Subject: Cargo drone for the rescue service, 150 a year

Hello,

We buy equipment by tender for the region's mountain rescue and flood teams. When a road is cut, they need medicine, radios and rope within minutes. We want a heavy-lift multirotor drone that carries a 10 kg load, drops it on command and shows the operator where it will land. The framework runs at 150 craft a year, and every figure below will be an acceptance test.

Parcels measure up to 300 x 230 x 250 mm. The crew must be able to load and unload on the ground without power. The load must stay held if power fails in the air. After a drop the craft lands on 50 mm grass, and no part of the cargo space may touch it.

Fully loaded, it must fly for 0.23 h. Ready to fly without cargo it should weigh 27 kg, so that two people can carry it. If one rotor fails, it must still come down under control. Our landing pads allow a circle of 2.7 m over everything that turns.

Between calls it stands in a van bay 1.2 m wide, long and high. One person readies it for flight and changes the battery without tools.

The zoom camera must look from the horizon to straight down, and 120° to either side of the nose. In flight the undercarriage must stay out of its picture below the horizon. Teams fly in showers, so the electronics need protection.

The craft will be built by a small machining and plastics shop. It cannot make or cut carbon plate, and a few people do all the assembly by hand.

Please send us your design and tell us plainly where it misses.

Regards,
Equipment procurement, regional rescue service

**Design reasoning**

**What the flight asks**

1. **Loads.** The target is 27 kg empty, but my sum of the pieces is about 31 kg. I therefore size for 41 kg at take-off, or 402 N. Hover takes 402 / 6 = 67 N a rotor. With one rotor lost and its opposite idling, four carry 100 N each. I design each rotor for 134 N, twice the hover.

2. **Six rotors.** In a 2.7 m circle with 20 mm between tips, four rotors could be 1.1 m across, but losing one loses the craft. Eight shrink to 0.73 m and sweep 3.4 m², against 3.7 m² for six. Six 800 mm rotors span 2.53 m, and neighbouring tips clear by about 69 mm. Arm tubes 50 mm shorter would leave 19 mm, which is little room for a bent arm.

3. **Direct drive.** Hover needs an estimated 2.25 N m at 2,770 rpm; the motor is rated at 2.8 and peaks at 4.5. Four-rotor flight needs about 3.4 N m, which is above the rating and serves only for landing. Two 6001 bearings carry the hollow shaft, and a clip under the lower one takes the thrust.

4. **Blades in PA6-GF30.** A blade of about 78 g, centred 171 mm out, pulls 2.3 kN at 3,950 rpm. Beside the bore the eye has (28 − 16.2) x 11 = 130 mm², so it bears 18 MPa. Each blade swings on a 16 mm journal. Its bolt clamps only metal, so folding friction does not depend on the bolt.

**Getting 2.5 m into a van**

5. **Arms fold down.** An arm reaches 711 mm from its pin, which lies 246 mm from the centre. Swung level, square to its spoke, it would still leave the craft 1.50 m across. Folded 85° down, the craft measures about 1.03 m.

6. **The fold.** Full thrust gives 134 N x 0.643 m = 86 N m, which presses the 7075 socket against its hinge block. Taken 27 mm above the pin, that is 3.2 kN, or 32 MPa in double shear on the 8 mm steel pin. A sprung hook holds the arm up on the ground. A conical washer brakes the fold with about 8 N m, so the arm does not drop freely.

7. **Tubes.** The arm is bought carbon tube, 40 x 37 mm. At the socket's mouth it bears 134 N x 584 mm / 1,683 mm³ = 46 MPa.

8. **Hub.** Carbon plate is ruled out, so two 3 mm phenolic plates stand 54 mm apart on the hinge blocks. Depth gives the stiffness that the sheet lacks.

**A floor that may still be open at landing**

9. **Two leaves.** One leaf would reach 319 mm from a hinge 255 mm above ground, and would need 114 mm more leg to clear the grass. With two leaves, the lowest edge hangs 61 mm up. They fall by their own weight, and the narrow one rests on the wide one, so two bolts hold both.

10. **Bolts.** A 98 N parcel at the seam puts 98 x 175 / 161 = 107 N on the lugs. The bolts are coated with PTFE and rub on both lug and guides. At a friction of 0.1, even one bolt that bears it all needs 2 x 0.1 x 107 = 21 N to draw, against 45 N from its actuator. The actuators' screws are self-locking, so the floor stays shut without power. A rear door with two hand catches serves for loading.

11. **Rails.** The box hangs on two 16 mm carbon rails, 16 mm from the bay posts between centres, so the rails hardly bend. The camera rides ahead on the same rails, where the box hides nothing within 120°.

**Legs out of the picture**

12. **Retracting legs.** Fixed skids would sit in the sideways view. These swing out 66°, and even their feet then stay about 265 mm above the camera's axis.

13. **Standing load.** Each leg takes 201 N at 258 mm, or 52 N m. Its 34 x 31 mm tube bears about 39 MPa at the root. The knee stands 3° past dead centre against a stop, so standing loads bypass the servo. A level leg weighs at most 3 N m on its pivot, and the linkage asks up to about 1.5 times that, or 4.5 N m; the servo is rated at 6.

14. **Gimbal.** A 0.7 kg stage 10 mm out of balance needs 0.07 N m on pitch or roll; each motor gives 0.15. Yaw works against weight only when the craft tilts. Leads run through the hollow shafts.

**Power and wiring**

15. **Supply.** A bought 14-cell pack holds 51.8 V x 30 Ah = 1,554 Wh. Four fifths of that at 5,400 W lasts 0.23 h. Each arm has its own 60 A fuse and plug, and its leads have slack in the hub for the fold. Servos, latches and gimbal share a CAN bus that no rotor uses.

**How the pieces are made**

- Plates, box panels and floor leaves: routed phenolic sheet, flat with rounded inner corners.
- Hinges, cranks, clamps and brackets: milled aluminium, mostly outlines cut from one side.
- Motor bases, caps and shafts: turned, so that their seats share an axis.
- Blades (1,800 a year) and hub walls (900): injection moulded, with draft.
- Pod clamps and corner posts: sawn from extrusions.
- Skid tees: investment cast in A356.
- Gimbal housings: sintered PA12, since 150 a year does not justify moulds.
- Canopy: vacuum-formed ASA. Gaskets: die-cut foam.
- Bought: tubes, motor kits, bearings, servos, actuators, battery, electronics and camera.

**Order of assembly**

1. Screw hinge blocks, standoffs, power board and avionics to the lower plate.
2. Build both leg units and hang them under it.
3. Add braces and walls, then close the hub with the upper plate.
4. Build the arms, pin them on and set their brakes; fit the latches.
5. Hang the battery bay, thread the rails through slack clamps and tighten them.
6. Lift the box to the rails, then slide on the gimbal.
7. Fit canopy, blades and battery.

For service the canopy comes off by four thumb screws, and the box by its split clamps. A hinge nut is set in strong thread locker and must be warmed to come off.

**Check against the brief**

| Target | Verdict |
|---|---|
| 150 a year | Not shown: the processes suit the number, but machining and assembly hours must be worked out |
| 10 kg load | To be tested; hover uses 80% of rated torque |
| Parcel 300 x 230 x 250 mm | Met; 350 x 260 x 290 fits |
| Load and unload without power | Met, by the rear door; its opening is 274 mm wide and 310 high |
| Drop on command | To be tested; 21 N to draw a bolt, 45 N available |
| Show where it will land | Open: the camera looks straight down, but 420 mm ahead of the box's middle. An aiming mark that allows for this and for wind is still to be worked out |
| Held if power fails | Met, self-locking bolts; 107 N on one alone causes a shear stress of only 2 MPa |
| Landing on 50 mm grass | Met once it stands, 61 mm with the floor open; a hard landing, which spreads the legs, is to be tested |
| 0.23 h loaded | To be tested; calculated with no slack beyond the fifth left in the pack |
| 27 kg without cargo | Missed, about 31 kg; hinges, pods and box are heavy. They must lose 4 kg, with their strength worked out anew; failing that, would you accept 15.5 kg for each carrier? |
| One rotor lost | To be tested |
| 2.7 m circle | Met, 2.53 m |
| 1.2 m van bay | Met, about 1.03 m across and 1.04 m high |
| Unfolding and battery without tools | Met: finger latches, thumb screw, pull-out plug |
| Camera range | Met in level flight: 30° up to 90° down, 150° each way. With the nose 12° up, straight down takes 102°, so the pitch stop must move |
| Undercarriage out of picture | Missed in gusts. Otherwise it holds, legs raised, if the flight controller caps the tilt at 12° in any direction while filming; that setting is still to be made. Bank alone could reach 16°, but with braking the far rear foot, 265 mm above the camera's axis, 885 mm out and 739 mm aft, meets the horizon at atan(265 / 1,153) = 12.9°. The cap costs tight turns and hold in wind, and a gust that tips the craft further shows a foot for a moment. The linkage must lift the feet higher; if it can't, would you allow that glimpse? |
| Showers | To be tested |
| No carbon plate; hand assembly | Plate: met, none is carbon; the carbon tubes must be ordered cut and drilled. Assembly by a few people: open until its hours are known |

**Weak spots**

- The skin of the blade's bore is the most stressed place, at an estimated 70 MPa at full speed. Blades need a pull test by lot and a spin test. The eye must be widened until damp blades hold twice their 2.3 kN pull; its size is still to be worked out, and it will cost weight and folding room. Until then that need is missed: the craft modelled below has neither the wider eyes, the moved pitch stop, the higher feet nor the 4 kg taken off, and it can't be released before the blade eyes are altered.
- The floor does not close in the air; the crew shuts it by hand.

design.py (build123d, millimetres) builds the pieces and their assembly, and ends with product, the parts list, where each made piece names the folder of its shop programs. Its other words: bodies: what moves as one, the first standing still; joins: how the copies of a body hold; joints: a tree, each at 0 in the pose drawn; stops: copies that meet at the end of a range; loops: pins that close a linkage; springs: their two ends; cables: drawn only; order: each copy with the way it comes from, and how far; show: about six seconds of the product at work; carries: the load of its use; yearly: how many are made in a year; spec: the ratings, loads, sizes and flows of such a product; drives: what moves each axis; tools: tool points with their payload; balances: it walks, flies, swims or balances. Part 1 of 5:

FILE: design.py
"""Cargo hexacopter for a 10 kg load: folding arms, retracting legs, drop box and gimbal camera."""

import math
from functools import cache

from build123d import *


X, Y, Z = Vector(1, 0, 0), Vector(0, 1, 0), Vector(0, 0, 1)
BOTH = (-1, 1)


def sin(angle):
    return math.sin(math.radians(angle))


def cos(angle):
    return math.cos(math.radians(angle))


def polar(radius, angle):
    return radius * cos(angle), radius * sin(angle)


def swung(point, angle):
    """A point of a sketch, turned about its origin."""
    return point[0] * cos(angle) - point[1] * sin(angle), point[0] * sin(angle) + point[1] * cos(angle)


def heading(start, end):
    return math.degrees(math.atan2(end[1] - start[1], end[0] - start[0]))


def tangent(point, radius, side):
    """Where a line from the point touches a circle about the origin."""
    return polar(radius, heading((0, 0), point) + side * math.degrees(math.acos(radius / math.hypot(*point))))


def corners(x, y):
    return [(x, y), (-x, y), (-x, -y), (x, -y)]


def level(points, z):
    return [(x, y, z) for x, y in points]


# ---- Shop sizes
PITCH = {3: 0.5, 4: 0.7, 5: 0.8, 6: 1.0, 7: 0.75, 8: 1.25, 16: 1.0}
CLEAR = {3: 3.4, 4: 4.5, 6: 6.4, 8: 8.4}
PLAY, TIGHT, DOWEL_TIGHT, GLUE, PRINT_GLUE, LEAD_IN = 0.04, 0.04, 0.02, 0.2, 0.5, 0.4
PLATE, THIN_PLATE, PANEL = 3, 2, 1.5

# ---- Arm fold, measured from its pin
ARM_COUNT, ARM_RISE, FOLD = 6, 7.7, 85
ARM_ANGLES = [360 / ARM_COUNT * k for k in range(ARM_COUNT)]
HINGE_R, HINGE_Z, PIN_DROP = 246, 801, 25
TUBE_D, TUBE_BORE, MOTOR_REACH = 40, 37, 643
TUBE_START = 4  # the tube's seat ends clear of the bushes' bore
BLOCK_W, BLOCK_BACK, BLOCK_FACE, EAR_R = 52, -51, -12, 9
BLOCK_SCREWS = [(x, side * 21) for x in (-39, -19) for side in BOTH]
BLOCK_WINDOW, BLOCK_WINDOW_Z, BLOCK_WAIST, BLOCK_WAIST_Z = (33, 45), 17.5, (42, 28), 16  # the cable way widens between the screws
SOCKET_D, SOCKET_END, KNUCKLE_W, KNUCKLE_R, SOCKET_STEP = 44, 59, 40, 9.5, 11
FIN_GAP, FIN_START, FIN_WAIST, CABLE_BORE = 33, 12, (30, -2), 30
HEEL = [swung((BLOCK_FACE, z), FOLD - ARM_RISE) for z in (-10, -7)]
PIN_D, BUSH_D, BUSH_L, FLANGE_D, FLANGE_T = 8, 10, 6, 14, 1
FORK_GAP = KNUCKLE_W + 2 * FLANGE_T + 0.2
PIN_HEAD_D, PIN_THREAD, PIN_KEY, CONE_WASHER_H = 12, 6, 5, 1.7  # a conical washer draws the knuckle against one ear with 4 kN, which brakes the fold with 8 N m
RIVET_X, RIVET_D, GLUE_HOLE, GLUE_HOLE_D = 41, 4.1, (27, 13), 2.5  # the hole of ISO 15977 for a 4 mm blind rivet, which swells to fill it
TOOTH_FACE, TOOTH_TOP, HOOK_DEPTH, HOOK_PLAY = 1, 57, 5.5, 0.3  # the tooth pulls above the latch's pivot, so load draws the hook in
LATCH_W, LATCH_PIVOT, LATCH_TAIL, LATCH_TOP, LATCH_STEP, LATCH_NOSE, LATCH_LIFT = 18, (-25, 51), -42, 69, 61.5, 2, 20
LATCH_EAR_W, LATCH_EAR_R, LATCH_PIN_D = 8, 4.5, 4
LATCH_SPRING_X, LATCH_SPRING_D, LATCH_WIRE, LATCH_SPRING_L, LATCH_SPRING_FREE = -37.5, 5, 0.6, 22, 27
LATCH_SPOT_W, LATCH_SPOT_Z = 8, 52  # a spot face under the tail, on which the spring's seat is drilled

# ---- Hub
HUB_Z, HUB_GAP, HUB_FLAT = 787, 54, 205
FLOOR_Z = HUB_Z + PLATE
CEILING_Z = FLOOR_Z + HUB_GAP
DECK_Z = CEILING_Z + PLATE
HUB_TIP = HINGE_R + BLOCK_FACE - 0.5
SEAL_SIZE, SEAL_HOLE, SEAL_HOLE_Z = (BLOCK_W - 1, HUB_GAP, 3), 13, 19  # the foam stretches over the arm's plug
WALL_AT, WALL_T, WALL_L, TAB_X, TAB_L = 199.5, 2.5, 169.6, 28, 18
RIB_COUNT, RIB_PITCH, RIB_H, RIB_ROOT, RIB_TIP, RIB_CREST, RIB_BLEND = 13, 13, 9, 1.8, 1.4, 36, 0.4
STANDOFF_D, STANDOFF_THREAD = 7, 11
CANOPY_SCREWS = corners(50, 189)
INNER_STANDOFFS = corners(108, 62) + corners(45, 140)
DECK_OPENING, TRAY_DAMPERS, DAMPER_HOLE, DAMPER_H = (142, 162), corners(32, 94), 8, 14  # the power board lifts out through the opening
DECK_WINDOWS, DECK_WINDOW_D = [polar(135, 90), polar(135, 270), (118, 0), (-118, 0), *corners(88, 112)], 54
DRIP_R = 152  # the arms' leads dip to the floor here, over a drain hole
BOARD_FLAT, BOARD_T, SPACER_H, BOARD_SCREWS = 68, 2, 8, corners(57, 33)
BOARD_TOP = FLOOR_Z + SPACER_H + BOARD_T
ARM_PLUG_R, ARM_PLUG_L, BUS_R, BUS_PITCH, PLUG_H = 52, 32, 35, 3.96, 13
BUS_ANGLES, PILOT_BUS = [30, 150, 210, 270, 330], 270
TERMINAL_X, TERMINAL_W, TERMINAL_H, TERMINAL_PINS, TERMINAL_PITCH, TERMINAL_HOLE = 12.5, 13, 21, 5, 2.54, 1.5
MAIN_LEAD_D, MAIN_LEAD_H, BOOT_WALL = 8, 16, 1.5
MAIN_LEAD_Z = BOARD_TOP + MAIN_LEAD_H
FEED_PLUGS, VOLTS, HOVER_WATTS, PEAK_AMPS = [(x, -58) for x in (-12, 0, 12)], 51.8, 5400, 270
FEED_PINS, FEED_PITCH = (2, 4, 2), (4.2, 5.5)  # Mini-Fit: only the 12 V regulator has four pins, so its lead cannot be swapped with a 5 V regulator's
REGULATORS, UNIT_SCREW = [(x, -135) for x in (-28, 0, 28)], 17
RADIO_R, RADIO_ANGLES, SENSOR_AT, LEAD_CLAMP_Y, SWITCH_AT = 162, (210, 330), (TERMINAL_X, 103), 130, (150, 82)
WHIPS, WHIP_L, WHIP_THREAD, WALL_ANTENNA = [(side * 66, 186) for side in BOTH], 110, 7, (12, 44, 1)  # behind the battery, and behind the nylon walls
UNIT_PLACES = [*(Pos(*p) for p in REGULATORS), *(Rot(0, 0, a) * Pos(RADIO_R, 0) for a in RADIO_ANGLES), Pos(*SENSOR_AT), Pos(0, LEAD_CLAMP_Y) * Rot(0, 0, 90)]
UNIT_SCREWS = [tuple((place * Pos(0, side * UNIT_SCREW)).position)[:2] for place in UNIT_PLACES for side in BOTH]
MAIN_HOLES, SERVO_HOLES, GROMMET_HOLE = [(33, 180), (16, 180)], [(172, -52), (-172, -52)], 12
GROMMETS = [*MAIN_HOLES, *SERVO_HOLES]
BOX_SOCKET, BOX_SOCKET_D, BOX_SOCKET_BACK, BOX_PLUG_L = (-27, 183), 16, 12, 42  # GX16, pointing down behind the battery
PILOT_SIZE, PILOT_Z = (45, 80, 20), DECK_Z + DAMPER_H + THIN_PLATE
PORT_YS, PORT_Z, PILOT_PLUG, PORT_DEPTH = [10 * k for k in range(-3, 4)], PILOT_Z + 8, (5, 8, 7), 4
SUPPLY_PLUG = (5, 7, 14)  # Micro-Fit 3.0, in the first port of each side

# ---- Canopy and mast; dome rows are height, share of the rim's width, share of its length
CANOPY_FLAT, CANOPY_TIP, CANOPY_WALL = 204, 199, 1.7
RIM_GAP, GASKET_T, GASKET_INSETS, GASKET_HOLE = 6, 9, (5, 29), 7  # soft foam, squeezed by a third
RIM_H = RIM_GAP + CANOPY_WALL
DOME = [(RIM_H, 0.87, 0.87), (22, 0.77, 0.70), (42, 0.56, 0.60), (68, 0.39, 0.46), (72, 0.22, 0.30)]
VENT_COUNT, VENT_PITCH, VENT_W, VENT_L, VENT_Y = 8, 7.2, 3.4, 26, -129
MAST_X, MAST_D, MAST_BORE, MAST_FOOT_D, MAST_FOOT_H, MAST_SEAT, MAST_SCREW_Z = -183, 6, 4, 13, 42, 22, 29  # steel: it rings at 65 Hz, between the hover's turning and blade rates
DISH_Z, DISH_D, DISH_H, DISH_SEAT, PUCK_D, PUCK_H = 1005, 45, 11, 7, 72, 20
MAST_L, MAST_NOTCH = DISH_Z + DISH_SEAT - DECK_Z - MAST_SEAT, MAST_FOOT_D + 1

# ---- Pod, measured from where the motor's axis meets the tube's
POD_W, CLAMP_D, CLAMP_FROM, CLAMP_TO, TABLE_UNDER, TABLE_TOP = 58, 45, -47, 48, 18, 24
LUG_W, LUG_BOTTOM, LUG_END, CLAMP_SLIT, PINCH_XS, PINCH_Z = 16, -31, 29, 3, (-29, -2, 22), -26.5
WINDOW_XS, WINDOW_W, WINDOW_H, DRAIN_XS = (-32, -6, 20), 16, 26, (-19, 7)
MOTOR_FEET, FOOT_D, SKIRT_X = [(x, side * 24) for x in (-30, 22) for side in BOTH], 10, 38
CAN_D, BASE_Z, BASE_FLOOR, SEAM_Z, CAP_Z, CAN_TOP, CAN_WALL = 100, 33, 35, 50, 69, 80, 2
STATOR_D, STATOR_BORE, STATOR_Z, STACK_H, WINDING_H, SLOTS, POLES = 90, 54, 51, 15, 4, 36, 40
STACK_TOP = STATOR_Z + STACK_H
SHAFT_D, BEARING_D, BEARING_W, BEARING_TOP, LIP_D = 12, 28, 8, 64, 25.4  # bearing 6001, sealed, clearance C3
BEARING_ZS, SEAT_R = (BEARING_TOP - BEARING_W, BASE_Z), (BEARING_D - 0.02) / 2  # seats N7
BALL_R, BALL_CIRCLE_R = 2.4, (SHAFT_D + BEARING_D) / 4
COOLING_HOLES, COOLING_D = [polar(20.5, 18 + 36 * k) for k in range(10)], 10.5
PHASE_YS, PHASE_Z, PHASE_HOLE, BARREL_D, BULLET_D, BULLET_L = (-8, 0, 8), 38, 6.5, 5, 3.5, 7  # the motor plugs in as it slides onto its table
PRELOAD_GAP, SKIRT_WALL, SHAFT_BORE, SHAFT_FLOOR = 1, 1.5, 7, 37
INLET_ANGLE, INLET_W = 145, 14
CAP_D, CAP_UNDER, CAP_ROOF, CAP_SPOKES, CAP_GROOVES, GROOVE_W, GROOVE_R = 98, 72, 78.5, 10, (70.5, 73.5, 76.5), 1.5, 46
PILOT_D, PILOT_H, YOKE_SCREWS = 16, 2, [polar(13, 45 + 90 * k) for k in range(4)]
YOKE_D, YOKE_T, YOKE_PAD, YOKE_END_D, WASHER_D, WASHER_T, WAVE_GAP, ROOT_T, STRAP_T = 38, 5, 7, 21, 21, 0.5, 0.6, 11, 3
ROOT_D = 28
EDGE_DRAFT, BORE_TAPER = 2, 0.05
BLADE_PIVOT, BLADE_EDGE, BLADE_CAMBER = 33, 0.9, 0.035  # with this camber lift balances the air's nose-down moment, so the blade keeps its pitch
BLADE_Z = CAN_TOP + YOKE_PAD + WASHER_T + ROOT_T / 2
STRAP_Z = BLADE_Z + ROOT_T / 2 + WASHER_T + WAVE_GAP
JOURNAL_D, BLADE_BORE, STRAP_SEAT_D, STRAP_SEAT = 16, 16.2, 9, 1  # the blade swings on a journal of the yoke; its bolt clamps only metal, and a wave washer sets the friction
STRAP_SLOT = 0.5  # one seat locates the strap; the other is a slot, which only keeps it from turning
# distance from the bolt, leading edge, trailing edge, thickness, pitch angle, rise, share of the camber, and along the shank the height of its edges
# The blade lies a little above its eye, so that its own pull takes the thrust's bending off the root
BLADE = [(0, ROOT_D / 2, -ROOT_D / 2, ROOT_T + 3, 0, 0, 0, ROOT_T + 1), (14, 12.5, -13.2, ROOT_T, 0, 0, 0, 6), (26, 14, -18.5, 8, 4, 0.4, 0.4, 2), (42, 18, -30.5, 5.8, 9, 0.8, 0.9), (60, 22, -41, 4.7, 11.5, 1.3, 1),
         (82, 23, -46, 4.5, 12.5, 1.6, 1), (115, 22.5, -44, 4.4, 12.3, 1.5, 1), (160, 21, -39.5, 4.2, 11.4, 1.4, 1), (210, 19, -34, 3.8, 10.4, 1.3, 1), (260, 16.5, -28.5, 3.2, 9.4, 1.2, 1),
         (300, 14.5, -24, 2.7, 8.7, 1.1, 1), (325, 13, -21, 2.3, 8.2, 1, 1), (342, 12, -18, 2, 7.8, 1, 1), (352, 11, -13, 1.8, 7.5, 1, 1), (360, 10, -5.5, 1.5, 7.5, 1.1, 1), (367, 8.5, 2.5, 1.2, 7.5, 1.2, 1)]
FLUTE_COUNT, FLUTE_PITCH, FLUTE_W, FLUTE_R, FLUTE_DRAFT = 4, 6, 2, 0.9, 2  # flutes along the pull core the shank out from above
FLUTE_START_R, FLUTE_FLOOR, FLUTE_END, FLUTE_RUN_OUT = 13, 3.5, BLADE[4], 0.2  # they start just outside the washer's rim and run out where the taper ends
BLADE_FOLD = (-132, 144)  # back until it meets the other blade's eye, forward to the yoke's pillar
ESC_FROM, ESC_TO, ESC_TOP, ESC_WALL, ESC_BAY = -184, -51, 47, 1.5, -166
ESC_RECESS, ESC_RECESS_DEPTH = (-179, -166, 30, 36.5), 0.5
ESC_Z = TUBE_D / 2 + PANEL
ESC_CREST = [(ESC_FROM, ESC_TOP - 1), (ESC_FROM, ESC_TOP), (-180, ESC_TOP, 6), (-164, 60), (-122, 60), (-117, 54.5, 6), (-70, 54.5), (-62, ESC_TOP, 6), (ESC_TO, ESC_TOP), (ESC_TO, ESC_TOP - 1)]
FIN_COUNT, FIN_PITCH, FIN_T = 5, 8.5, 1.5
TONGUE_TO, TONGUE_T, TONGUE_SCREWS = -37, 4, [(-42, side * 25.5) for side in BOTH]  # screwed from below, so the motor can stay on
BAND_X, BAND_W, BAND_D, BAND_SCREW_Y, BAND_SEAT, BAND_GAP = -172, 15, 46, 24.7, 14, 0.5
FEED_X, FEED_SLOT = -140, (40, 18)
ESC_BOARD_X, ESC_BOARD, ESC_BOARD_Z = -108, (100, 48, 1.6), 41.9
LIGHT_SCREW_X, LIGHT_D, LIGHT_TIP_D, LENS_H, LENS_WALL, LENS_FLUTES, LIGHT_CAP_D = 38, 44, 40, 16, 2.5, 18, 24
LENS_BORE = 10  # the lens is gated in this hole, under the cap and 1 mm clear of its stem
PLUG_L, PLUG_BORE, PLUG_FLANGE, PLUG_FACE, LED_BOARD_D, LED_BOARD_BORE, LED_BOARD_T, LED_WIRE_Y = 16, 28, 2, 5, 34, 5.3, 1.6, -10

# ---- Landing gear, measured from the leg's pivot
PIVOT_X, PIVOT_Z, SPLAY, SKID_FOOT_R = 140, 722, 20.2, 21
LEG_L = (PIVOT_Z - SKID_FOOT_R) / cos(SPLAY)
LEG_D, LEG_BORE, ROOT_OD, ROOT_NECK, ROOT_SEAT, ROOT_END, NECK_W, NECK_R, NECK_WAIST = 34, 31, 38, 35, 39, 76, 28, 9, (9, -26)
ROOT_RIB, ROOT_RIB_W, ROOT_RIB_ZS = 24, 10, (-65.5, -54, -49)  # it ends short of where the raised leg meets the crank shaft
LINK_AT, LINK_PIN_D, CRANK_AT, CRANK_L, PAST_CENTRE, CRANK_SWING, SPRING_PIN_R, SPRING_PIN_D = 61, 6, (72, 19), 45, 3, 73, 30, 4
LINK_FOOT = polar(LINK_AT, SPLAY - 90)
CRANK_ANGLE = heading(CRANK_AT, LINK_FOOT) + PAST_CENTRE
KNEE, SPRING_PIN = [(CRANK_AT[0] + r * cos(CRANK_ANGLE), CRANK_AT[1] + r * sin(CRANK_ANGLE)) for r in (CRANK_L, SPRING_PIN_R)]
ANCHOR_SPACER_D, ANCHOR_SPACER_L, SHORT_SPACER_L, ANCHOR_GAP = 7, 30, 6, 2  # two spacers keep the spring's hook aft on its pin, so that its rope passes beside the raised leg's rib
ANCHOR_Y = (ANCHOR_SPACER_L - SHORT_SPACER_L) / 2
LINK_L, LINK_ANGLE = math.dist(LINK_FOOT, KNEE), heading(LINK_FOOT, KNEE)
LINK_T, LINK_Y, CRANK_T, CRANK_Y, CHEEK_T, CHEEK_Y, CROSS_PIN_L, CRANK_PIN_D = 4, 21.2, 6, 26.4, 6, 33.5, 60, 3
CHEEK_IN, CHEEK_OUT, LINK_OUT = CHEEK_Y - CHEEK_T / 2, CHEEK_Y + CHEEK_T / 2, LINK_Y + LINK_T / 2
LEG_BUSH_D, LEG_BUSH_L, KNEE_GAP = 12, 2 * CHEEK_IN - 0.4, 2 * LINK_Y - LINK_T - 0.2  # the bush spans the cheeks and stiffens the pin
CHEEK_SCREW_XS, BRACE_SCREW_XS, BRACE_FOOT, BRACE_EDGE = (14, 54), (22, 29), 10, 4
SERVO_X, SERVO_SIZE, SERVO_FLANGE, SERVO_SCREWS, DRIVE_L, DRIVE_FLAT = 55, (57, 42, 32), (75, 4, 34), corners(32, 10), 10, 3
COLLAR_AT, COLLAR_D, COLLAR_H, COLLAR_EAR, SLIT = 258, 39, 9, 24, 2.5
SPRING_HOOK = swung((COLLAR_EAR, -COLLAR_AT), SPLAY)
LEG_SPRING_L = math.hypot(math.dist(SPRING_HOOK, SPRING_PIN), ANCHOR_Y)
SPRING_LEAN = math.degrees(math.asin(ANCHOR_Y / LEG_SPRING_L))
TEE_H, TEE_SEAT, TEE_D, SLEEVE_D, SLEEVE_L, TEE_EAR, TEE_EAR_W, TEE_FLAT = 56, 14, 38.5, 25, 84, (24.5, 50), 14, 12.5
GUSSET_T, CAST_GLUE, GATE_PAD = 3, 0.4, (7, 30)  # a flat on which the gate is ground off
SKID_D, SKID_BORE, SKID_L, SKID_FOOT_L, SKID_FOOT_SEAT = 20, 17, 670, 42, 35

# ---- Battery bay and rails, measured from the lower rail
RAIL_X, RAIL_Z, RAIL_D, RAIL_BORE, RAIL_FROM, RAIL_TO = 110, 632, 16, 13, -476, 190
TOP_RAIL_X, TOP_RAIL_Z, TOP_RAIL_L = 135, 773, 386
TOP_EYE = (TOP_RAIL_X - RAIL_X, TOP_RAIL_Z - RAIL_Z)
FITTING_T, EYE_R, RAIL_SEAT, POST_Y, POST_PINCH = 8, 10.5, 16.2, 171, (33, 126)
CROSSBAR_Y, CROSSBAR_TOP = POST_Y + FITTING_T, 11
BAY_END, BAY_Z = CROSSBAR_Y + FITTING_T / 2, RAIL_Z + CROSSBAR_TOP
TRAY_W, RUNNER_X, RUNNER_W, RUNNER_H, RUNNER_L = 190, 70, 10, 8, 2 * BAY_END + 4
RUNNER_NOSE, RUNNER_TIP = 14, 4  # the lead-in for the pack's grooves
BAR_W, BAR_T, BAR_L, BAR_SCREW_Z = 12, 6, FLOOR_Z - RAIL_Z + 4, 6  # the bar stays in its mortise when the rails flex
BAR_HOOK, BAR_HOOK_T, BAR_PLAY, BAR_BRIDGE, BAR_THREAD, BAR_INSERT_D = 5, 3, 2, 5.5, 4, 6  # the bar hangs on the crossbar, and comes out only if it is unscrewed, lifted and swung forward
BAR_HOLE_ZS, BAR_HOLE_D = (66, 103), 3
BATTERY_W, BATTERY_H, BATTERY_Z, BATTERY_FROM, BATTERY_TO = 190, 126, 650, -160, 168
MAIN_PLUG, MAIN_PLUG_Z, MAIN_PLUG_DEPTH = (30, 14, 30), 28, 10  # the plug pulls out to the rear, across its leads
MAIN_SOCKET = Pos((MAIN_HOLES[0][0] + MAIN_HOLES[1][0]) / 2, BATTERY_TO - MAIN_PLUG_DEPTH, MAIN_PLUG_Z) * Rot(-90, 0, 0)
PAD_X, PAD_SIZE = 40, (10, 70, 12)
HANGER_YS, HANGER_SCREW_X, HANGER_PINCH = (-155, 155, -375, -462), -6, (7.5, -14)
CAP_SCREW_X, CAP_HALF, CAP_GAP = 11.2, 14.5, 0.5  # the box hangs in split clamps

# ---- Cargo box, measured from the middle of its underside
BOX_Z, BOX_W, BOX_H, BOX_CORNER = 252, 316, 340, 10
BOX_L = 400
LID_Z, WALL_Z = BOX_H - PLATE, PLATE + 0.3
PANEL_INSET, PANEL_SCREW_ZS, POST_LEG, POST_WALL = 16, (23, 169, 316), 21, 3.5
LID_SCREWS = corners(BOX_W / 2 - 6.5, BOX_L / 2 - 6.5)
LID_GROMMET, LEAD_WAY, LEAD_WAY_D = (-103, 186), 10.6, 3.4  # the latches' leads lie in a channel of the corner posts
TRUNK, TRUNK_L, SILL_HOLE_X = 6, 320, -128
SADDLE_H, REAR_SADDLE, MID_SADDLE = 5, (23, 178), (5, 0)  # half the screws' spacing, and y
SADDLE_SCREWS = [(side * x, y) for x, y in (REAR_SADDLE, MID_SADDLE) for side in BOTH]
# The floor is two leaves that fall open by their own weight, and then hang clear of the ground. The narrow one rests on the wide one's strike plates. Largest parcel: 350 x 260 x 290.
HATCH_EAR, HATCH_PIN_D, HATCH_KNUCKLE_W, HATCH_CLEVIS_W, KNUCKLE_T, EDGE_GAP = 3, 3, 14, 28, 5, 0.3
HATCH_X, HATCH_HINGE_Y, HATCH_SEAM, HATCH_SWING = BOX_W / 2 + HATCH_EAR, 110, -14, 90
CLEVIS_SCREW, KNUCKLE_SCREW = (9, 25), (4, 28)  # half their spacing, and how far from the pin
HEEL_YS, HEEL_L, BUMPER_W = (130, 178), 18, 10  # each leaf's heel ends its fall on a rubber strip
HATCH_RIB, HATCH_RIB_WALL, HATCH_RIB_L, HATCH_RIB_AT, HATCH_RIB_MITRE = 12, 1, 365, (8, 14.5), 60  # under both sides of the seam
HATCH_RIB_R = 0.5  # the tube's corners
LATCH_SCREWS, STRIKE_SIZE = [(x, z) for x in (-60.5, 31.5) for z in (28, 42)], (66, 30)
BOLT_Y, BOLT_Z, BOLT_D, BOLT_TIP, BOLT_TAIL, BOLT_THROW = -184, 12, 6, 11, -17, 16
LATCH_BASE_Y, LATCH_BASE_T, LATCH_SPAN = PANEL - BOX_L / 2, 4, BOX_L - 2 * PANEL  # one latch inside the front wall, one outside the door's sill
HATCH_LUG_W, HATCH_LUG_L, LUG_PLAY, LUG_SCREW_Y = 8, 19, 1.2, 6.2
ACTUATOR_FACE, ACTUATOR_L, ACTUATOR_FOOT, ACTUATOR_SCREWS = -35, 38, 2.5, [(x, BOLT_Z + 11) for x in (-40, -68)]
COVER_Y, COVER_ZS, COVER_WALL, COVER_RIB_XS, COVER_SCREWS, COVER_GRIP = -170.5, (4, 24, 72), 1.2, (-135, -90, 50, 92, 135), [(-25, 36), (20, 36)], 4.5
SILL_TOP, DOOR_Y, DOOR_T, DOOR_HINGE_ZS, DOOR_SWING = 27, BOX_L / 2 + 0.2, 2.5, (80, 270), 180  # the rear panel is the loading door
DOOR_PIN_Y, CATCH_PIVOT, CATCH_SWING = DOOR_Y + DOOR_T - PLATE, (4.5, CLEVIS_SCREW[1]), 60

# ---- Gimbal, measured from where its three axes cross
GIMBAL_Y, GIMBAL_Z = -420, 388
SHELF_Z, SHELF_SIZE, GIMBAL_POST_L, GIMBAL_POSTS = BOX_Z + LID_Z - GIMBAL_Z, (278, 116), 50, corners(48, 48)
RING_TOP = SHELF_Z - GIMBAL_POST_L
CROSS_Z = RING_TOP + DAMPER_H
GIMBAL_DAMPERS, CONTROLLER_SCREWS, CONTROLLER_SIZE = corners(69, 14) + corners(14, 69), corners(13, 19), (70, 28, 28)
GM_D, GM_L, GM_BORE, GM_SCREWS, GM_ROOM, GM_GRIP = 47, 25, 7, corners(7, 7), 49, 4
YAW_CAN_D, YAW_CAN_Z, YAW_FACE, LIMB_W, LIMB_T = 57, 116, 108, 23, 14
ROLL_FACE, YAW_ELBOW = 90, (41, 44)
PITCH_FACE, DRUM_D, DRUM_SEAM, IDLER_OUT, IDLER_IN, IDLER_BEARING_X = 42, 59, 55, -70, -58, -55
IDLER_D, IDLER_BORE, IDLER_W, CUP_D, AXLE_SPIGOT_D, AXLE_SPIGOT_L = 19, 10, 5, 23, 8, 8  # bearing 6800
CAMERA_X, CAMERA_W, CAMERA_FRONT, CAMERA_BACK, CAMERA_WALL, WINDOW_D, BEZEL_SCREW = -5.5, 85, -62, 58, 2, 66, 38
ZOOM_SIZE, ZOOM_SCREW_YS = (50, 70, 60), (-10, 30)
YAW_WAY = [(0, YAW_FACE + 5), (0, YAW_FACE - LIMB_T / 2), (YAW_ELBOW[0], YAW_FACE - LIMB_T / 2), (ROLL_FACE + GM_L + LIMB_T / 2, YAW_ELBOW[1]), (ROLL_FACE + GM_L + LIMB_T / 2, 0), (ROLL_FACE + GM_L - 2, 0)]
ROLL_WAY = [(0, ROLL_FACE + 5), (0, ROLL_FACE - LIMB_T / 2), (PITCH_FACE + GM_L + LIMB_T / 2, ROLL_FACE - LIMB_T / 2), (PITCH_FACE + GM_L + LIMB_T / 2, 0), (PITCH_FACE + GM_L - 2, 0)]
IDLER_SCREWS = [(ROLL_FACE - LIMB_T / 2, side * 6) for side in BOTH]
CUP_GLUE = 1  # cup and axle are set in wet epoxy, which cures with the axis turning freely
STOP_RADII, STOP_LUG, STOP_SPARE, STOP_DEPTH = (24.2, 26), 9, 3, 4  # half the lug's angle, and how far past the range it stops
YAW_RANGE, ROLL_RANGE, PITCH_RANGE, SHROUD_GAP, SEAM_GAP = (-150, 150), (-40, 40), (-30, 90), YAW_CAN_Z - YAW_FACE, 0.6
POST_WAIST_D, POST_END_L, SHELF_WINDOW = 5.8, 14.5, (60, 28)


# ================= Features that many pieces share
def outline(points, plane=Plane.XY):
    """A sketch of a polygon; a third number rounds that corner."""
    with BuildSketch(plane) as sketch:
        Polygon(*[p[:2] for p in points], align=None)
        for x, y, radius in [p for p in points if len(p) == 3]:
            fillet(sketch.vertices().sort_by_distance((x, y, 0))[0], radius)
    return sketch.sketch


def patch(x0, x1, y0, y1, radius=0, plane=Plane.XY):
    """A sketch of a rectangle between its limits."""
    return outline([(*p, radius) if radius else p for p in ((x0, y0), (x1, y0), (x1, y1), (x0, y1))], plane)


def block(x0, x1, y0, y1, z0, z1, mode=Mode.ADD):
    add(Solid.make_box(x1 - x0, y1 - y0, z1 - z0, Plane((x0, y0, z0))), mode=mode)


def rounds(points, along, d, length, mode=Mode.ADD):
    add([Solid.make_cylinder(d / 2, length, Plane(Vector(p), z_dir=along)) for p in points], mode=mode)


def holes(points, along, d, depth):
    rounds(points, along, d, depth, Mode.SUBTRACT)


def cross_holes(points, d, span=100):
    """Holes along y, right through, at (x, z)."""
    holes([(x, -span / 2, z) for x, z in points], Y, d, span)


def lead_ins(points, along, d):
    add([Solid.make_cone(d / 2 + LEAD_IN, d / 2 - LEAD_IN, 2 * LEAD_IN, Plane(Vector(p), z_dir=along)) for p in points], mode=Mode.SUBTRACT)


def bores(points, d, width):
    """Seats along y, at (x, z), with a lead-in at both faces."""
    cross_holes(points, d)
    for side in BOTH:
        lead_ins([(x, side * width / 2, z) for x, z in points], Y * -side, d)


def tapped(points, along, d, depth):
    """Blind threads, with the tap drill 2.5 pitches deeper."""
    core, deep = (d - PITCH[d]) / 2, depth + 2.5 * PITCH[d]
    section = outline([(0, 0), (d / 2, 0), (d / 2, depth), (core, depth), (core, deep), (0, deep + 0.6 * core)], Plane.XZ)
    tool = Solid.revolve(section.face(), 360, Axis.Z)
    add([Plane(Vector(p), z_dir=along).location * tool for p in points], mode=Mode.SUBTRACT)


def spin(section, mode=Mode.ADD):
    """Revolves a section of (radius, z) about z."""
    revolve(outline(section, Plane.XZ), Axis.Z, mode=mode)


def turned(section):
    with BuildPart() as piece:
        spin(section)
    return piece.part


def ring_section(d, bore, length):
    return [(bore / 2, 0), (d / 2, 0), (d / 2, length), (bore / 2, length)]


def channel(points, plane):
    """A cable way through a gimbal limb."""
    with BuildPart() as way:
        with BuildLine(plane) as path:
            FilletPolyline(*points, radius=LIMB_T / 2)
        with BuildSketch(Plane(path.line @ 0, z_dir=path.line % 0)):
            Circle(GM_BORE / 2)
        sweep(path=path.line)
    return way.part


# ================= Hub
def on_arms(points):
    """Points measured from a fold pin, at all six arms."""
    return [swung((HINGE_R + x, y), angle) for angle in ARM_ANGLES for x, y in points]


def hub_outline():
    """What both hub plates share: six tongues, the walls' slots and the screw holes."""
    neck = (HUB_FLAT - BLOCK_W / 2 * sin(30)) / cos(30)
    tongue = [(neck, -BLOCK_W / 2, 5), (HUB_TIP, -BLOCK_W / 2, 2), (HUB_TIP, BLOCK_W / 2, 2), (neck, BLOCK_W / 2, 5)]
    with BuildSketch() as sketch:
        add(outline([(*swung(p, angle), p[2]) for angle in ARM_ANGLES for p in tongue]))
        with PolarLocations(WALL_AT + WALL_T / 2, ARM_COUNT, 30), Locations((0, -TAB_X), (0, TAB_X)):
            SlotCenterToCenter(TAB_L, WALL_T + 0.3, rotation=90, mode=Mode.SUBTRACT)
        with Locations(*on_arms(BLOCK_SCREWS)):
            Circle(CLEAR[4] / 2, mode=Mode.SUBTRACT)
        with Locations(*CANOPY_SCREWS, *INNER_STANDOFFS):
            Circle(CLEAR[3] / 2, mode=Mode.SUBTRACT)
    return sketch.sketch


CHEEK_SCREWS, BRACE_SCREWS = [[p for x in xs for p in corners(PIVOT_X + x, CHEEK_Y)] for xs in (CHEEK_SCREW_XS, BRACE_SCREW_XS)]


def make_lower_plate():
    with BuildPart() as plate:
        extrude(hub_outline(), PLATE)
        holes(level(BOARD_SCREWS + UNIT_SCREWS + CHEEK_SCREWS + [polar(DRIP_R, angle) for angle in ARM_ANGLES], 0), Z, CLEAR[3], PLATE)
        holes(level(GROMMETS, 0), Z, GROMMET_HOLE, PLATE)
        holes(level([SWITCH_AT, *WHIPS], 0), Z, 7.2, PLATE)
        holes([(*BOX_SOCKET, 0)], Z, BOX_SOCKET_D + 0.2, PLATE)
        with BuildSketch():  # mortises of the battery bars
            with GridLocations(0, 2 * BAY_END + BAR_T, 1, 2):
                SlotCenterToCenter(BAR_W, BAR_T + 1.4)
        extrude(amount=PLATE, mode=Mode.SUBTRACT)
    return plate.part


def make_upper_plate():
    with BuildPart() as plate:
        extrude(hub_outline(), PLATE)
        with BuildSketch():  # service openings, and notches for the latch ears
            RectangleRounded(*DECK_OPENING, 20)
            with Locations(*DECK_WINDOWS):
                Circle(DECK_WINDOW_D / 2)
            with PolarLocations(HINGE_R + LATCH_PIVOT[0] - LATCH_EAR_R - 1.5, ARM_COUNT):
                RectangleRounded(30, LATCH_EAR_W + 2, 2.2, align=(Align.MIN, Align.CENTER))
        extrude(amount=PLATE, mode=Mode.SUBTRACT)
        holes(level(on_arms([(LATCH_SPRING_X, 0)]), 0), Z, LATCH_SPRING_D + 1.5, PLATE)
        holes([(MAST_X, 0, 0)], Z, CLEAR[8], PLATE)
        holes(level(TRAY_DAMPERS, 0), Z, DAMPER_HOLE, PLATE)
        holes(level(BRACE_SCREWS, 0), Z, CLEAR[3], PLATE)
    return plate.part


def make_hub_brace():
    """Stands over a gear cheek, and passes the leg's moment into both hub plates."""
    (inner, outer), e = CHEEK_SCREW_XS, BRACE_EDGE
    side = [(inner - e, 0), (outer + e, 0), (outer + e, BRACE_FOOT), (outer - e, BRACE_FOOT), (BRACE_SCREW_XS[1] + e, HUB_GAP), (inner + e, HUB_GAP), (inner + e + 1, BRACE_FOOT, 1.6), (inner - e, BRACE_FOOT)]
    with BuildPart() as brace:
        extrude(outline(side, Plane.XZ), CHEEK_T / 2, both=True)
        holes([(x, 0, 0) for x in CHEEK_SCREW_XS], Z, CLEAR[3], BRACE_FOOT)
        tapped([(x, 0, HUB_GAP) for x in BRACE_SCREW_XS], -Z, 3, 9)
    return brace.part


def make_hub_wall():
    """Its edges and tabs are bedded in non-setting sealant."""
    with BuildPart() as wall:
        with BuildSketch():
            Rectangle(WALL_L, HUB_GAP)
            with GridLocations(2 * TAB_X, 0, 2, 1):
                Rectangle(TAB_L, HUB_GAP + 2 * PLATE - 0.6)
        extrude(amount=WALL_T)
        ribs = [(RIB_PITCH * (k - RIB_COUNT // 2), (RIB_ROOT, HUB_GAP - 1), (RIB_TIP, RIB_CREST)) for k in range(RIB_COUNT)]
        for x, root, tip in ribs + [(0, (WALL_L - 1, RIB_ROOT), (WALL_L - 2, RIB_TIP))]:
            for z, size in ((WALL_T, [v + 2 * RIB_BLEND for v in root]), (WALL_T + RIB_BLEND, root), (WALL_T + RIB_H, tip)):
                with BuildSketch(Plane((x, 0, z))):
                    Rectangle(*size)
            loft(ruled=True)
    return wall.part


def standoff_section(length, waist=()):
    r = STANDOFF_D / 2
    return [(0, 0), (r - LEAD_IN, 0), (r, LEAD_IN), *waist, (r, length - LEAD_IN), (r - LEAD_IN, length), (0, length)]


POST_WAIST = [(STANDOFF_D / 2, POST_END_L), (POST_WAIST_D / 2, POST_END_L), (POST_WAIST_D / 2, GIMBAL_POST_L - POST_END_L), (STANDOFF_D / 2, GIMBAL_POST_L - POST_END_L)]


def make_standoff(length=HUB_GAP, waist=()):
    with BuildPart() as standoff:
        spin(standoff_section(length, waist))
        tapped([(0, 0, 0)], Z, 3, STANDOFF_THREAD)
        tapped([(0, 0, length)], -Z, 3, STANDOFF_THREAD)
    return standoff.part


def make_power_board():
    with BuildPart() as board:
        with BuildSketch():
            RegularPolygon(BOARD_FLAT, ARM_COUNT, major_radius=False, rotation=30)
        extrude(amount=BOARD_T)
        holes(level(BOARD_SCREWS, 0), Z, 3.2, BOARD_T)
        holes([(*swung((ARM_PLUG_R, side * 3.6), angle), 0) for angle in ARM_ANGLES for side in BOTH], Z, 2.7, BOARD_T)  # pins of XT60PW
        holes([(*polar(BUS_R + BUS_PITCH * (k - 1.5), angle), 0) for angle in BUS_ANGLES for k in range(4)], Z, 1.7, BOARD_T)  # pins of JST VH
        for at, pins in zip(FEED_PLUGS, FEED_PINS):  # pins of Mini-Fit
            with Locations(at), GridLocations(*FEED_PITCH, pins // 2, 2):
                Hole(1.4 / 2)
        with Locations(*[(side * TERMINAL_X, 0) for side in BOTH]), GridLocations(TERMINAL_PITCH, TERMINAL_PITCH, TERMINAL_PINS, TERMINAL_PINS):
            Hole(TERMINAL_HOLE / 2)
    return board.part


def make_pilot_tray():
    x, y = TRAY_DAMPERS[0]
    half = [(x + 10, -y - 10, 9), (x + 10, 12 - y, 6), (26, 28 - y, 10), (26, y - 28, 10), (x + 10, y - 12, 6), (x + 10, y + 10, 9)]
    with BuildPart() as tray:
        extrude(outline(half + [(-a, -b, r) for a, b, r in half]), THIN_PLATE)
        holes(level(TRAY_DAMPERS, 0), Z, DAMPER_HOLE, THIN_PLATE)
    return tray.part


def canopy_plan(inset, wide=1, long=1):
    """The twelve rounded corners of the canopy's plan."""
    side = (CANOPY_FLAT - CANOPY_TIP * cos(30)) / sin(30)
    points = [swung((CANOPY_TIP, s * side), angle) for angle in ARM_ANGLES for s in BOTH]
    return [(x * (wide - inset / CANOPY_TIP), y * (long - inset / CANOPY_FLAT), 60 * wide - inset) for x, y in points]


def canopy_ring(z, *plan):
    return outline(canopy_plan(*plan), Plane.XY.offset(z))


def canopy_body(wall, below=0):
    """The canopy as a solid, less a wall; its rim may run on below the deck."""
    draft = 0.15
    with BuildPart() as body:
        edge = [(RIM_H - wall, wall)] if wall else [(RIM_H - 1.5, 0), (RIM_H, 1.8)]  # the sheet rounds the tool's edge
        loft([canopy_ring(z, inset + draft * z) for z, inset in ((-below, wall), *edge)], ruled=True)
        loft([canopy_ring(z - wall, 0.3 * wall, wide, long) for z, wide, long in DOME], ruled=True)
    return body.part


def make_canopy():
    with BuildPart() as canopy:
        add(canopy_body(0, -0.5))
        add(canopy_body(CANOPY_WALL, 1), mode=Mode.SUBTRACT)
        with BuildSketch():
            with Locations((0, VENT_Y)), GridLocations(VENT_PITCH, 0, VENT_COUNT, 1):
                SlotOverall(VENT_L, VENT_W, rotation=90)
        extrude(amount=DOME[-1][0], mode=Mode.SUBTRACT)
        holes(level(CANOPY_SCREWS, 0), Z, CLEAR[3], 2 * RIM_H)
        with BuildSketch():  # open to the rim, so that the canopy comes off past the mast
            SlotCenterPoint((-CANOPY_TIP, 0), (MAST_X, 0), MAST_NOTCH)
        extrude(amount=2 * RIM_H, mode=Mode.SUBTRACT)
    return canopy.part


def make_canopy_gasket():
    with BuildPart() as gasket:
        extrude(canopy_ring(0, GASKET_INSETS[0]), GASKET_T)
        extrude(canopy_ring(0, GASKET_INSETS[1]), GASKET_T, mode=Mode.SUBTRACT)
        holes(level(CANOPY_SCREWS, 0), Z, GASKET_HOLE, GASKET_T)
        holes([(MAST_X, 0, 0)], Z, MAST_FOOT_D, GASKET_T)
    return gasket.part


MAST_FOOT = [(1.6, -10), (3.2, -10), (4, -9.2), (4, -2.5), (3.1, -2.5), (3.1, 0), (MAST_FOOT_D / 2, 0), (MAST_FOOT_D / 2, MAST_FOOT_H - 8), (4.5, MAST_FOOT_H),
             (MAST_D / 2 + 0.05, MAST_FOOT_H), (MAST_D / 2 + 0.05, MAST_SEAT), (1.6, MAST_SEAT)]
DISH = [(MAST_D / 2 + 0.05, 0), (4.5, 0), (8, DISH_SEAT), (DISH_D / 2 - 2, DISH_SEAT + 1), (DISH_D / 2, DISH_H - 1.5), (DISH_D / 2, DISH_H), (1.6, DISH_H), (1.6, DISH_SEAT), (MAST_D / 2 + 0.05, DISH_SEAT)]


def make_mast_foot():
    with BuildPart() as foot:
        spin(MAST_FOOT)
        holes([(0, 0, MAST_SCREW_Z)], Y, 3, MAST_FOOT_D)
    return foot.part


def make_mast():
    return turned(ring_section(MAST_D, MAST_BORE, MAST_L))


def make_mast_dish():
    return turned(DISH)

# ================= Arm fold
def make_hinge_block():
    bottom, top = FLOOR_Z - HINGE_Z, CEILING_Z - HINGE_Z
    with BuildPart() as hinge:
        with BuildSketch(Plane.XZ):
            Polygon((BLOCK_BACK, bottom), (BLOCK_FACE, bottom), tangent((BLOCK_FACE, bottom), EAR_R, 1), (0, EAR_R), (BLOCK_FACE, EAR_R), (BLOCK_FACE, top), (BLOCK_BACK, top), align=None)
            Circle(EAR_R)
        extrude(amount=BLOCK_W / 2, both=True)
        block(BLOCK_FACE, 2 * EAR_R, -FORK_GAP / 2, FORK_GAP / 2, bottom, top, Mode.SUBTRACT)
        with BuildSketch(Plane.XZ):  # the latch's ear
            with Locations(LATCH_PIVOT):
                Circle(LATCH_EAR_R)
                Rectangle(2 * LATCH_EAR_R, LATCH_PIVOT[1] - top, align=(Align.CENTER, Align.MAX))
        extrude(amount=LATCH_EAR_W / 2, both=True)
        with BuildSketch(Plane.YZ):  # cable way
            for size, z in ((BLOCK_WINDOW, BLOCK_WINDOW_Z), (BLOCK_WAIST, BLOCK_WAIST_Z)):
                with Locations((0, z)):
                    RectangleRounded(*size, 6.5)
        extrude(amount=BLOCK_BACK, mode=Mode.SUBTRACT)
        for side, d in zip(BOTH, (PIN_HEAD_D, PIN_D)):
            holes([(0, 0, 0)], Y * side, d, BLOCK_W)
            lead_ins([(0, side * BLOCK_W / 2, 0)], Y * -side, d)
        cross_holes([LATCH_PIVOT], LATCH_PIN_D - DOWEL_TIGHT)
        tapped(level(BLOCK_SCREWS, bottom), Z, 4, 9)
        tapped(level(BLOCK_SCREWS, top), -Z, 4, 9)
    return hinge.part


SEAL_HOLE_AT = (0, SEAL_HOLE_Z + HINGE_Z - FLOOR_Z - HUB_GAP / 2)


def make_block_seal():
    """Shuts the hinge block's cable way round the leads."""
    with BuildPart() as seal:
        with BuildSketch():
            RectangleRounded(*SEAL_SIZE[:2], 2)
            with Locations(SEAL_HOLE_AT):
                Circle(SEAL_HOLE / 2, mode=Mode.SUBTRACT)
        extrude(amount=SEAL_SIZE[2])
    return seal.part


def make_arm_socket():
    def back(z):
        return (BLOCK_FACE + z * sin(ARM_RISE)) / cos(ARM_RISE), z

    r, far = SOCKET_D / 2, -20
    under, over = PIN_DROP - r, PIN_DROP + r
    with BuildPart() as socket:
        with BuildSketch(Plane.YZ.offset(far)):
            with Locations((0, PIN_DROP)):
                Circle(r)
                Rectangle(SOCKET_D, PIN_DROP - far, align=(Align.CENTER, Align.MAX))
        extrude(amount=SOCKET_END - far)
        extrude(outline([(-r, PIN_DROP), (r, PIN_DROP), (r, over, 9), (-r, over, 9)], Plane.YZ.offset(far)), TOOTH_FACE - far)  # collar
        block(far, TOOTH_FACE, -LATCH_W / 2, LATCH_W / 2, over, TOOTH_TOP)
        with BuildSketch(Plane.XZ):  # stop face, tooth, fins, heel and knuckle
            add(outline([back(TOOTH_TOP), (TOOTH_FACE - 1, TOOTH_TOP), (TOOTH_FACE + 1, TOOTH_TOP - 2), (SOCKET_END, TOOTH_TOP), (SOCKET_END, under - 0.5), (*FIN_WAIST, 40),
                         *HEEL, tangent(HEEL[1], KNUCKLE_R, -1), (-KNUCKLE_R, 0), back(SOCKET_STEP)]))
            Circle(KNUCKLE_R)
        extrude(amount=SOCKET_D, both=True, mode=Mode.INTERSECT)
        for y in (KNUCKLE_W / 2, -r):
            block(far, SOCKET_END, y, y + r - KNUCKLE_W / 2, far, SOCKET_STEP, Mode.SUBTRACT)
        extrude(patch(FIN_START, 2 * SOCKET_END, -FIN_GAP / 2, FIN_GAP / 2, 5.5, Plane.XY.offset(under)), far, mode=Mode.SUBTRACT)
        holes([(TUBE_START, 0, PIN_DROP)], X, TUBE_D + GLUE, 2 * SOCKET_END)
        holes([(far, 0, PIN_DROP)], X, CABLE_BORE, SOCKET_END)
        lead_ins([(SOCKET_END, 0, PIN_DROP)], -X, TUBE_D + GLUE)
        bores([(0, 0)], BUSH_D, KNUCKLE_W)
        cross_holes([(RIVET_X, PIN_DROP)], RIVET_D)
        cross_holes([GLUE_HOLE], GLUE_HOLE_D)
    return socket.part


def make_arm_latch():
    px, pz = LATCH_PIVOT
    tail = pz + (DECK_Z - HINGE_Z - pz + (px - LATCH_TAIL) * sin(LATCH_LIFT)) / cos(LATCH_LIFT)  # meets the deck when pressed
    hook = [swung(p, ARM_RISE) for p in ((TOOTH_FACE + 2, TOOTH_TOP - HOOK_DEPTH), (TOOTH_FACE + HOOK_PLAY, TOOTH_TOP - HOOK_DEPTH), (TOOTH_FACE + HOOK_PLAY, TOOTH_TOP), (-8, TOOTH_TOP))]
    toe = DECK_Z - HINGE_Z + 0.2  # rests on the deck while the arm is folded, so that the tooth meets the ramp
    side = [(LATCH_TAIL, tail), (LATCH_TAIL, LATCH_TOP, 1.5), (-5, LATCH_TOP, 1.5), (-5, LATCH_STEP, 1.6), (LATCH_NOSE, LATCH_STEP, 1), (LATCH_NOSE, LATCH_STEP - 2.5),
            hook[0], hook[1], (*hook[2], 1.6), (*hook[3], 2), (px + 10.5, toe), (px + 8, toe), (px - 4, pz - 3.7)]
    with BuildPart() as latch:
        extrude(outline(side, Plane.XZ), LATCH_W / 2, both=True)
        extrude(patch(px - 7.5, px + 8, -LATCH_EAR_W / 2 - 0.2, LATCH_EAR_W / 2 + 0.2, 2.1, Plane.XY.offset(pz + 7)), -20, mode=Mode.SUBTRACT)
        with BuildSketch(Plane.XY.offset(LATCH_SPOT_Z)):
            SlotCenterPoint((LATCH_TAIL, 0), (LATCH_SPRING_X, 0), LATCH_SPOT_W)
        extrude(amount=toe - LATCH_SPOT_Z, mode=Mode.SUBTRACT)
        holes([(LATCH_SPRING_X, 0, CEILING_Z - HINGE_Z)], Z, LATCH_SPRING_D + 1.5, LATCH_SPRING_L)
        bores([LATCH_PIVOT], LATCH_PIN_D + 0.05, LATCH_W)
    return latch.part


BUSH_R, BUSH_IN = (BUSH_D + TIGHT) / 2, (PIN_D + TIGHT / 2) / 2  # pressing closes the bore by half the interference
FLANGED_BUSH = [(BUSH_IN, -BUSH_L), (BUSH_R - 0.2, -BUSH_L), (BUSH_R, 0.5 - BUSH_L), (BUSH_R, 0), (FLANGE_D / 2, 0), (FLANGE_D / 2, FLANGE_T), (BUSH_IN + 0.3, FLANGE_T), (BUSH_IN, FLANGE_T - 0.3)]


def make_bush():
    return turned(FLANGED_BUSH)


CLIPS = {5: (11, 0.7), 6: (12, 0.7), 9: (18.5, 1.1)}  # DIN 6799 groove: outside, thickness


def pin_section(d, grip, groove):
    """A headed pin with a clip's groove beyond its grip."""
    r, head, near = (d - PLAY) / 2, d / 2 + 1.5, -grip - 0.1
    far = near - CLIPS[groove][1] - 0.05
    return [(0, far - 1.6), (r - LEAD_IN, far - 1.6), (r, far - 1.6 + LEAD_IN), (r, far), (groove / 2, far), (groove / 2, near), (r, near), (r, 0), (head, 0), (head, 1.2), (head - 0.8, 2), (0, 2)]


LEG_PIN, LINK_PIN = pin_section(PIN_D, 2 * CHEEK_OUT, 6), pin_section(LINK_PIN_D, 2 * LINK_OUT, 5)


def hinge_pin_section():
    """A shoulder bolt whose head passes through one ear and bears on the bush."""
    head, r, stud = (PIN_HEAD_D - PLAY) / 2, (PIN_D - PLAY) / 2, PIN_THREAD / 2
    under, shoulder, end = KNUCKLE_W / 2 + FLANGE_T - BLOCK_W / 2, 0.6 - BLOCK_W, -BLOCK_W - 10
    return [(0, end), (stud - 0.7, end), (stud, end + 0.7), (stud, shoulder - 2), (stud - 0.7, shoulder - 2), (stud - 0.7, shoulder), (r - LEAD_IN, shoulder), (r, shoulder + LEAD_IN),
            (r, under), (head, under), (head, 1.2), (head - 0.8, 2), (0, 2)]


HINGE_PIN, KEY_FLOOR = hinge_pin_section(), -1.5


def make_hinge_pin():
    with BuildPart() as pin:
        spin(HINGE_PIN)
        holes([(0, 0, KEY_FLOOR - 1)], Z, PIN_KEY, PIN_HEAD_D)
        with BuildSketch(Plane.XY.offset(KEY_FLOOR)):
            RegularPolygon(PIN_KEY / 2 + 0.05, 6, major_radius=False)
        extrude(amount=PIN_HEAD_D, mode=Mode.SUBTRACT)
    return pin.part


def make_arm_tube():
    start = (TUBE_START - MOTOR_REACH, 0, 0)
    with BuildPart() as tube:
        rounds([start], X, TUBE_D, CLAMP_TO - start[0])
        holes([start], X, TUBE_BORE, CLAMP_TO - start[0])
        cross_holes([(RIVET_X - MOTOR_REACH, 0)], RIVET_D)
        cross_holes([(LIGHT_SCREW_X, 0)], CLEAR[3])
        with BuildSketch(Plane((FEED_X, 0, 0))):
            SlotOverall(*FEED_SLOT)
        extrude(amount=TUBE_D, mode=Mode.SUBTRACT)
    return tube.part


# ================= Pod
def clamp_profile():
    """The pod clamp's extrusion: ring, motor table and pinch lug."""
    with BuildSketch(Plane.YZ.offset(CLAMP_FROM)) as profile:
        Circle(CLAMP_D / 2)
        add(patch(-POD_W / 2, POD_W / 2, TABLE_UNDER, TABLE_TOP, 1))
        add(patch(-LUG_W / 2, LUG_W / 2, LUG_BOTTOM, 0, 1))
        Circle(TUBE_D / 2 + 0.05, mode=Mode.SUBTRACT)
    return profile.sketch


def make_pod_clamp():
    under = -CLAMP_D / 2
    with BuildPart() as clamp:
        extrude(clamp_profile(), CLAMP_TO - CLAMP_FROM)
        with BuildSketch(Plane.XZ):
            with Locations(*[(x, 0) for x in WINDOW_XS]):
                SlotOverall(WINDOW_H, WINDOW_W, rotation=90)
            add(outline([(LUG_END - 1, LUG_BOTTOM - 1), (CLAMP_TO + 1, LUG_BOTTOM - 1), (CLAMP_TO + 1, under), (LUG_END + 7, under, 5.5)]))
        extrude(amount=POD_W, both=True, mode=Mode.SUBTRACT)
        block(CLAMP_FROM, CLAMP_TO, -CLAMP_SLIT / 2, CLAMP_SLIT / 2, LUG_BOTTOM, 0, Mode.SUBTRACT)
        holes([(x, 0, PINCH_Z) for x in PINCH_XS], Y, CLEAR[4], LUG_W)
        holes([(x, 0, PINCH_Z) for x in PINCH_XS], -Y, 4, LUG_W)
        cross_holes([(x, 0) for x in (*DRAIN_XS, LIGHT_SCREW_X)], CLEAR[3])
        holes(level(MOTOR_FEET, TABLE_UNDER), Z, CLEAR[4], TABLE_TOP)
        holes(level(TONGUE_SCREWS, TABLE_UNDER), Z, CLEAR[3], TABLE_TOP)
    return clamp.part


CARRIER = [(BEARING_D / 2 + 4, TABLE_TOP), (CAN_D / 2, TABLE_TOP), (CAN_D / 2, SEAM_Z), (STATOR_BORE / 2 + 1.5, SEAM_Z), (STATOR_BORE / 2 + 1.5, STATOR_Z), ((STATOR_BORE - PLAY) / 2, STATOR_Z),
           ((STATOR_BORE - PLAY) / 2, STACK_TOP - 0.5), (STATOR_BORE / 2 - 0.5, STACK_TOP), (SEAT_R + 0.5, STACK_TOP), (SEAT_R, STACK_TOP - 0.5), (SEAT_R, BEARING_ZS[0]), (LIP_D / 2, BEARING_ZS[0]),
           (LIP_D / 2, BASE_Z + BEARING_W), (SEAT_R, BASE_Z + BEARING_W), (SEAT_R, BASE_Z + 0.5), (SEAT_R + 0.5, BASE_Z), (BEARING_D / 2 + 4, BASE_Z)]


def make_stator_carrier():
    """The motor's base: a seat for a 6001 bearing from either side, and the stator's seat round them."""
    with BuildPart() as carrier:
        spin(CARRIER)
        with BuildSketch(Plane.XY.offset(TABLE_TOP)):  # air gap that leaves four feet and the outer skirt
            add(patch(-CAN_D, SKIRT_X, -CAN_D, CAN_D))
            with Locations(*MOTOR_FEET):
                Circle(FOOT_D / 2, mode=Mode.SUBTRACT)
        extrude(amount=BASE_Z - TABLE_TOP, mode=Mode.SUBTRACT)
        with BuildSketch(Plane.XY.offset(BASE_FLOOR)):  # room for the winding heads, and two air inlets
            Circle(CAN_D / 2 - SKIRT_WALL)
            Circle(STATOR_BORE / 2 + 1.5, mode=Mode.SUBTRACT)
            for side in BOTH:
                with PolarLocations(CAN_D / 2, 1, side * INLET_ANGLE):
                    Rectangle(8, INLET_W)
        extrude(amount=SEAM_Z - BASE_FLOOR, mode=Mode.SUBTRACT)
        holes(level(COOLING_HOLES, BASE_Z), Z, COOLING_D, STACK_TOP)
        holes(level(MOTOR_FEET, TABLE_TOP), Z, 4, BASE_FLOOR - TABLE_TOP)
        holes([(-CAN_D / 2, y, PHASE_Z) for y in PHASE_YS], X, BARREL_D + 0.1, 2 * CAN_WALL)
    return carrier.part


SPIGOT_R = CAN_D / 2 - CAN_WALL - PLAY / 2
CAP_BOSS_Z = BEARING_TOP + PRELOAD_GAP
ROTOR_CAP = [(SHAFT_D / 2, CAP_BOSS_Z), (PILOT_D / 2, CAP_BOSS_Z), (PILOT_D / 2, STACK_TOP), (SPIGOT_R - 0.3, STACK_TOP), (SPIGOT_R, STACK_TOP + 0.3), (SPIGOT_R, CAP_Z), (CAP_D / 2, CAP_Z),
             *[p for z in CAP_GROOVES for p in ((CAP_D / 2, z), (GROOVE_R, z), (GROOVE_R, z + GROOVE_W), (CAP_D / 2, z + GROOVE_W))],
             (CAP_D / 2, CAN_TOP - 0.5), (CAP_D / 2 - 0.5, CAN_TOP), (SHAFT_D / 2 + 0.5, CAN_TOP), (SHAFT_D / 2, CAN_TOP - 0.5)]
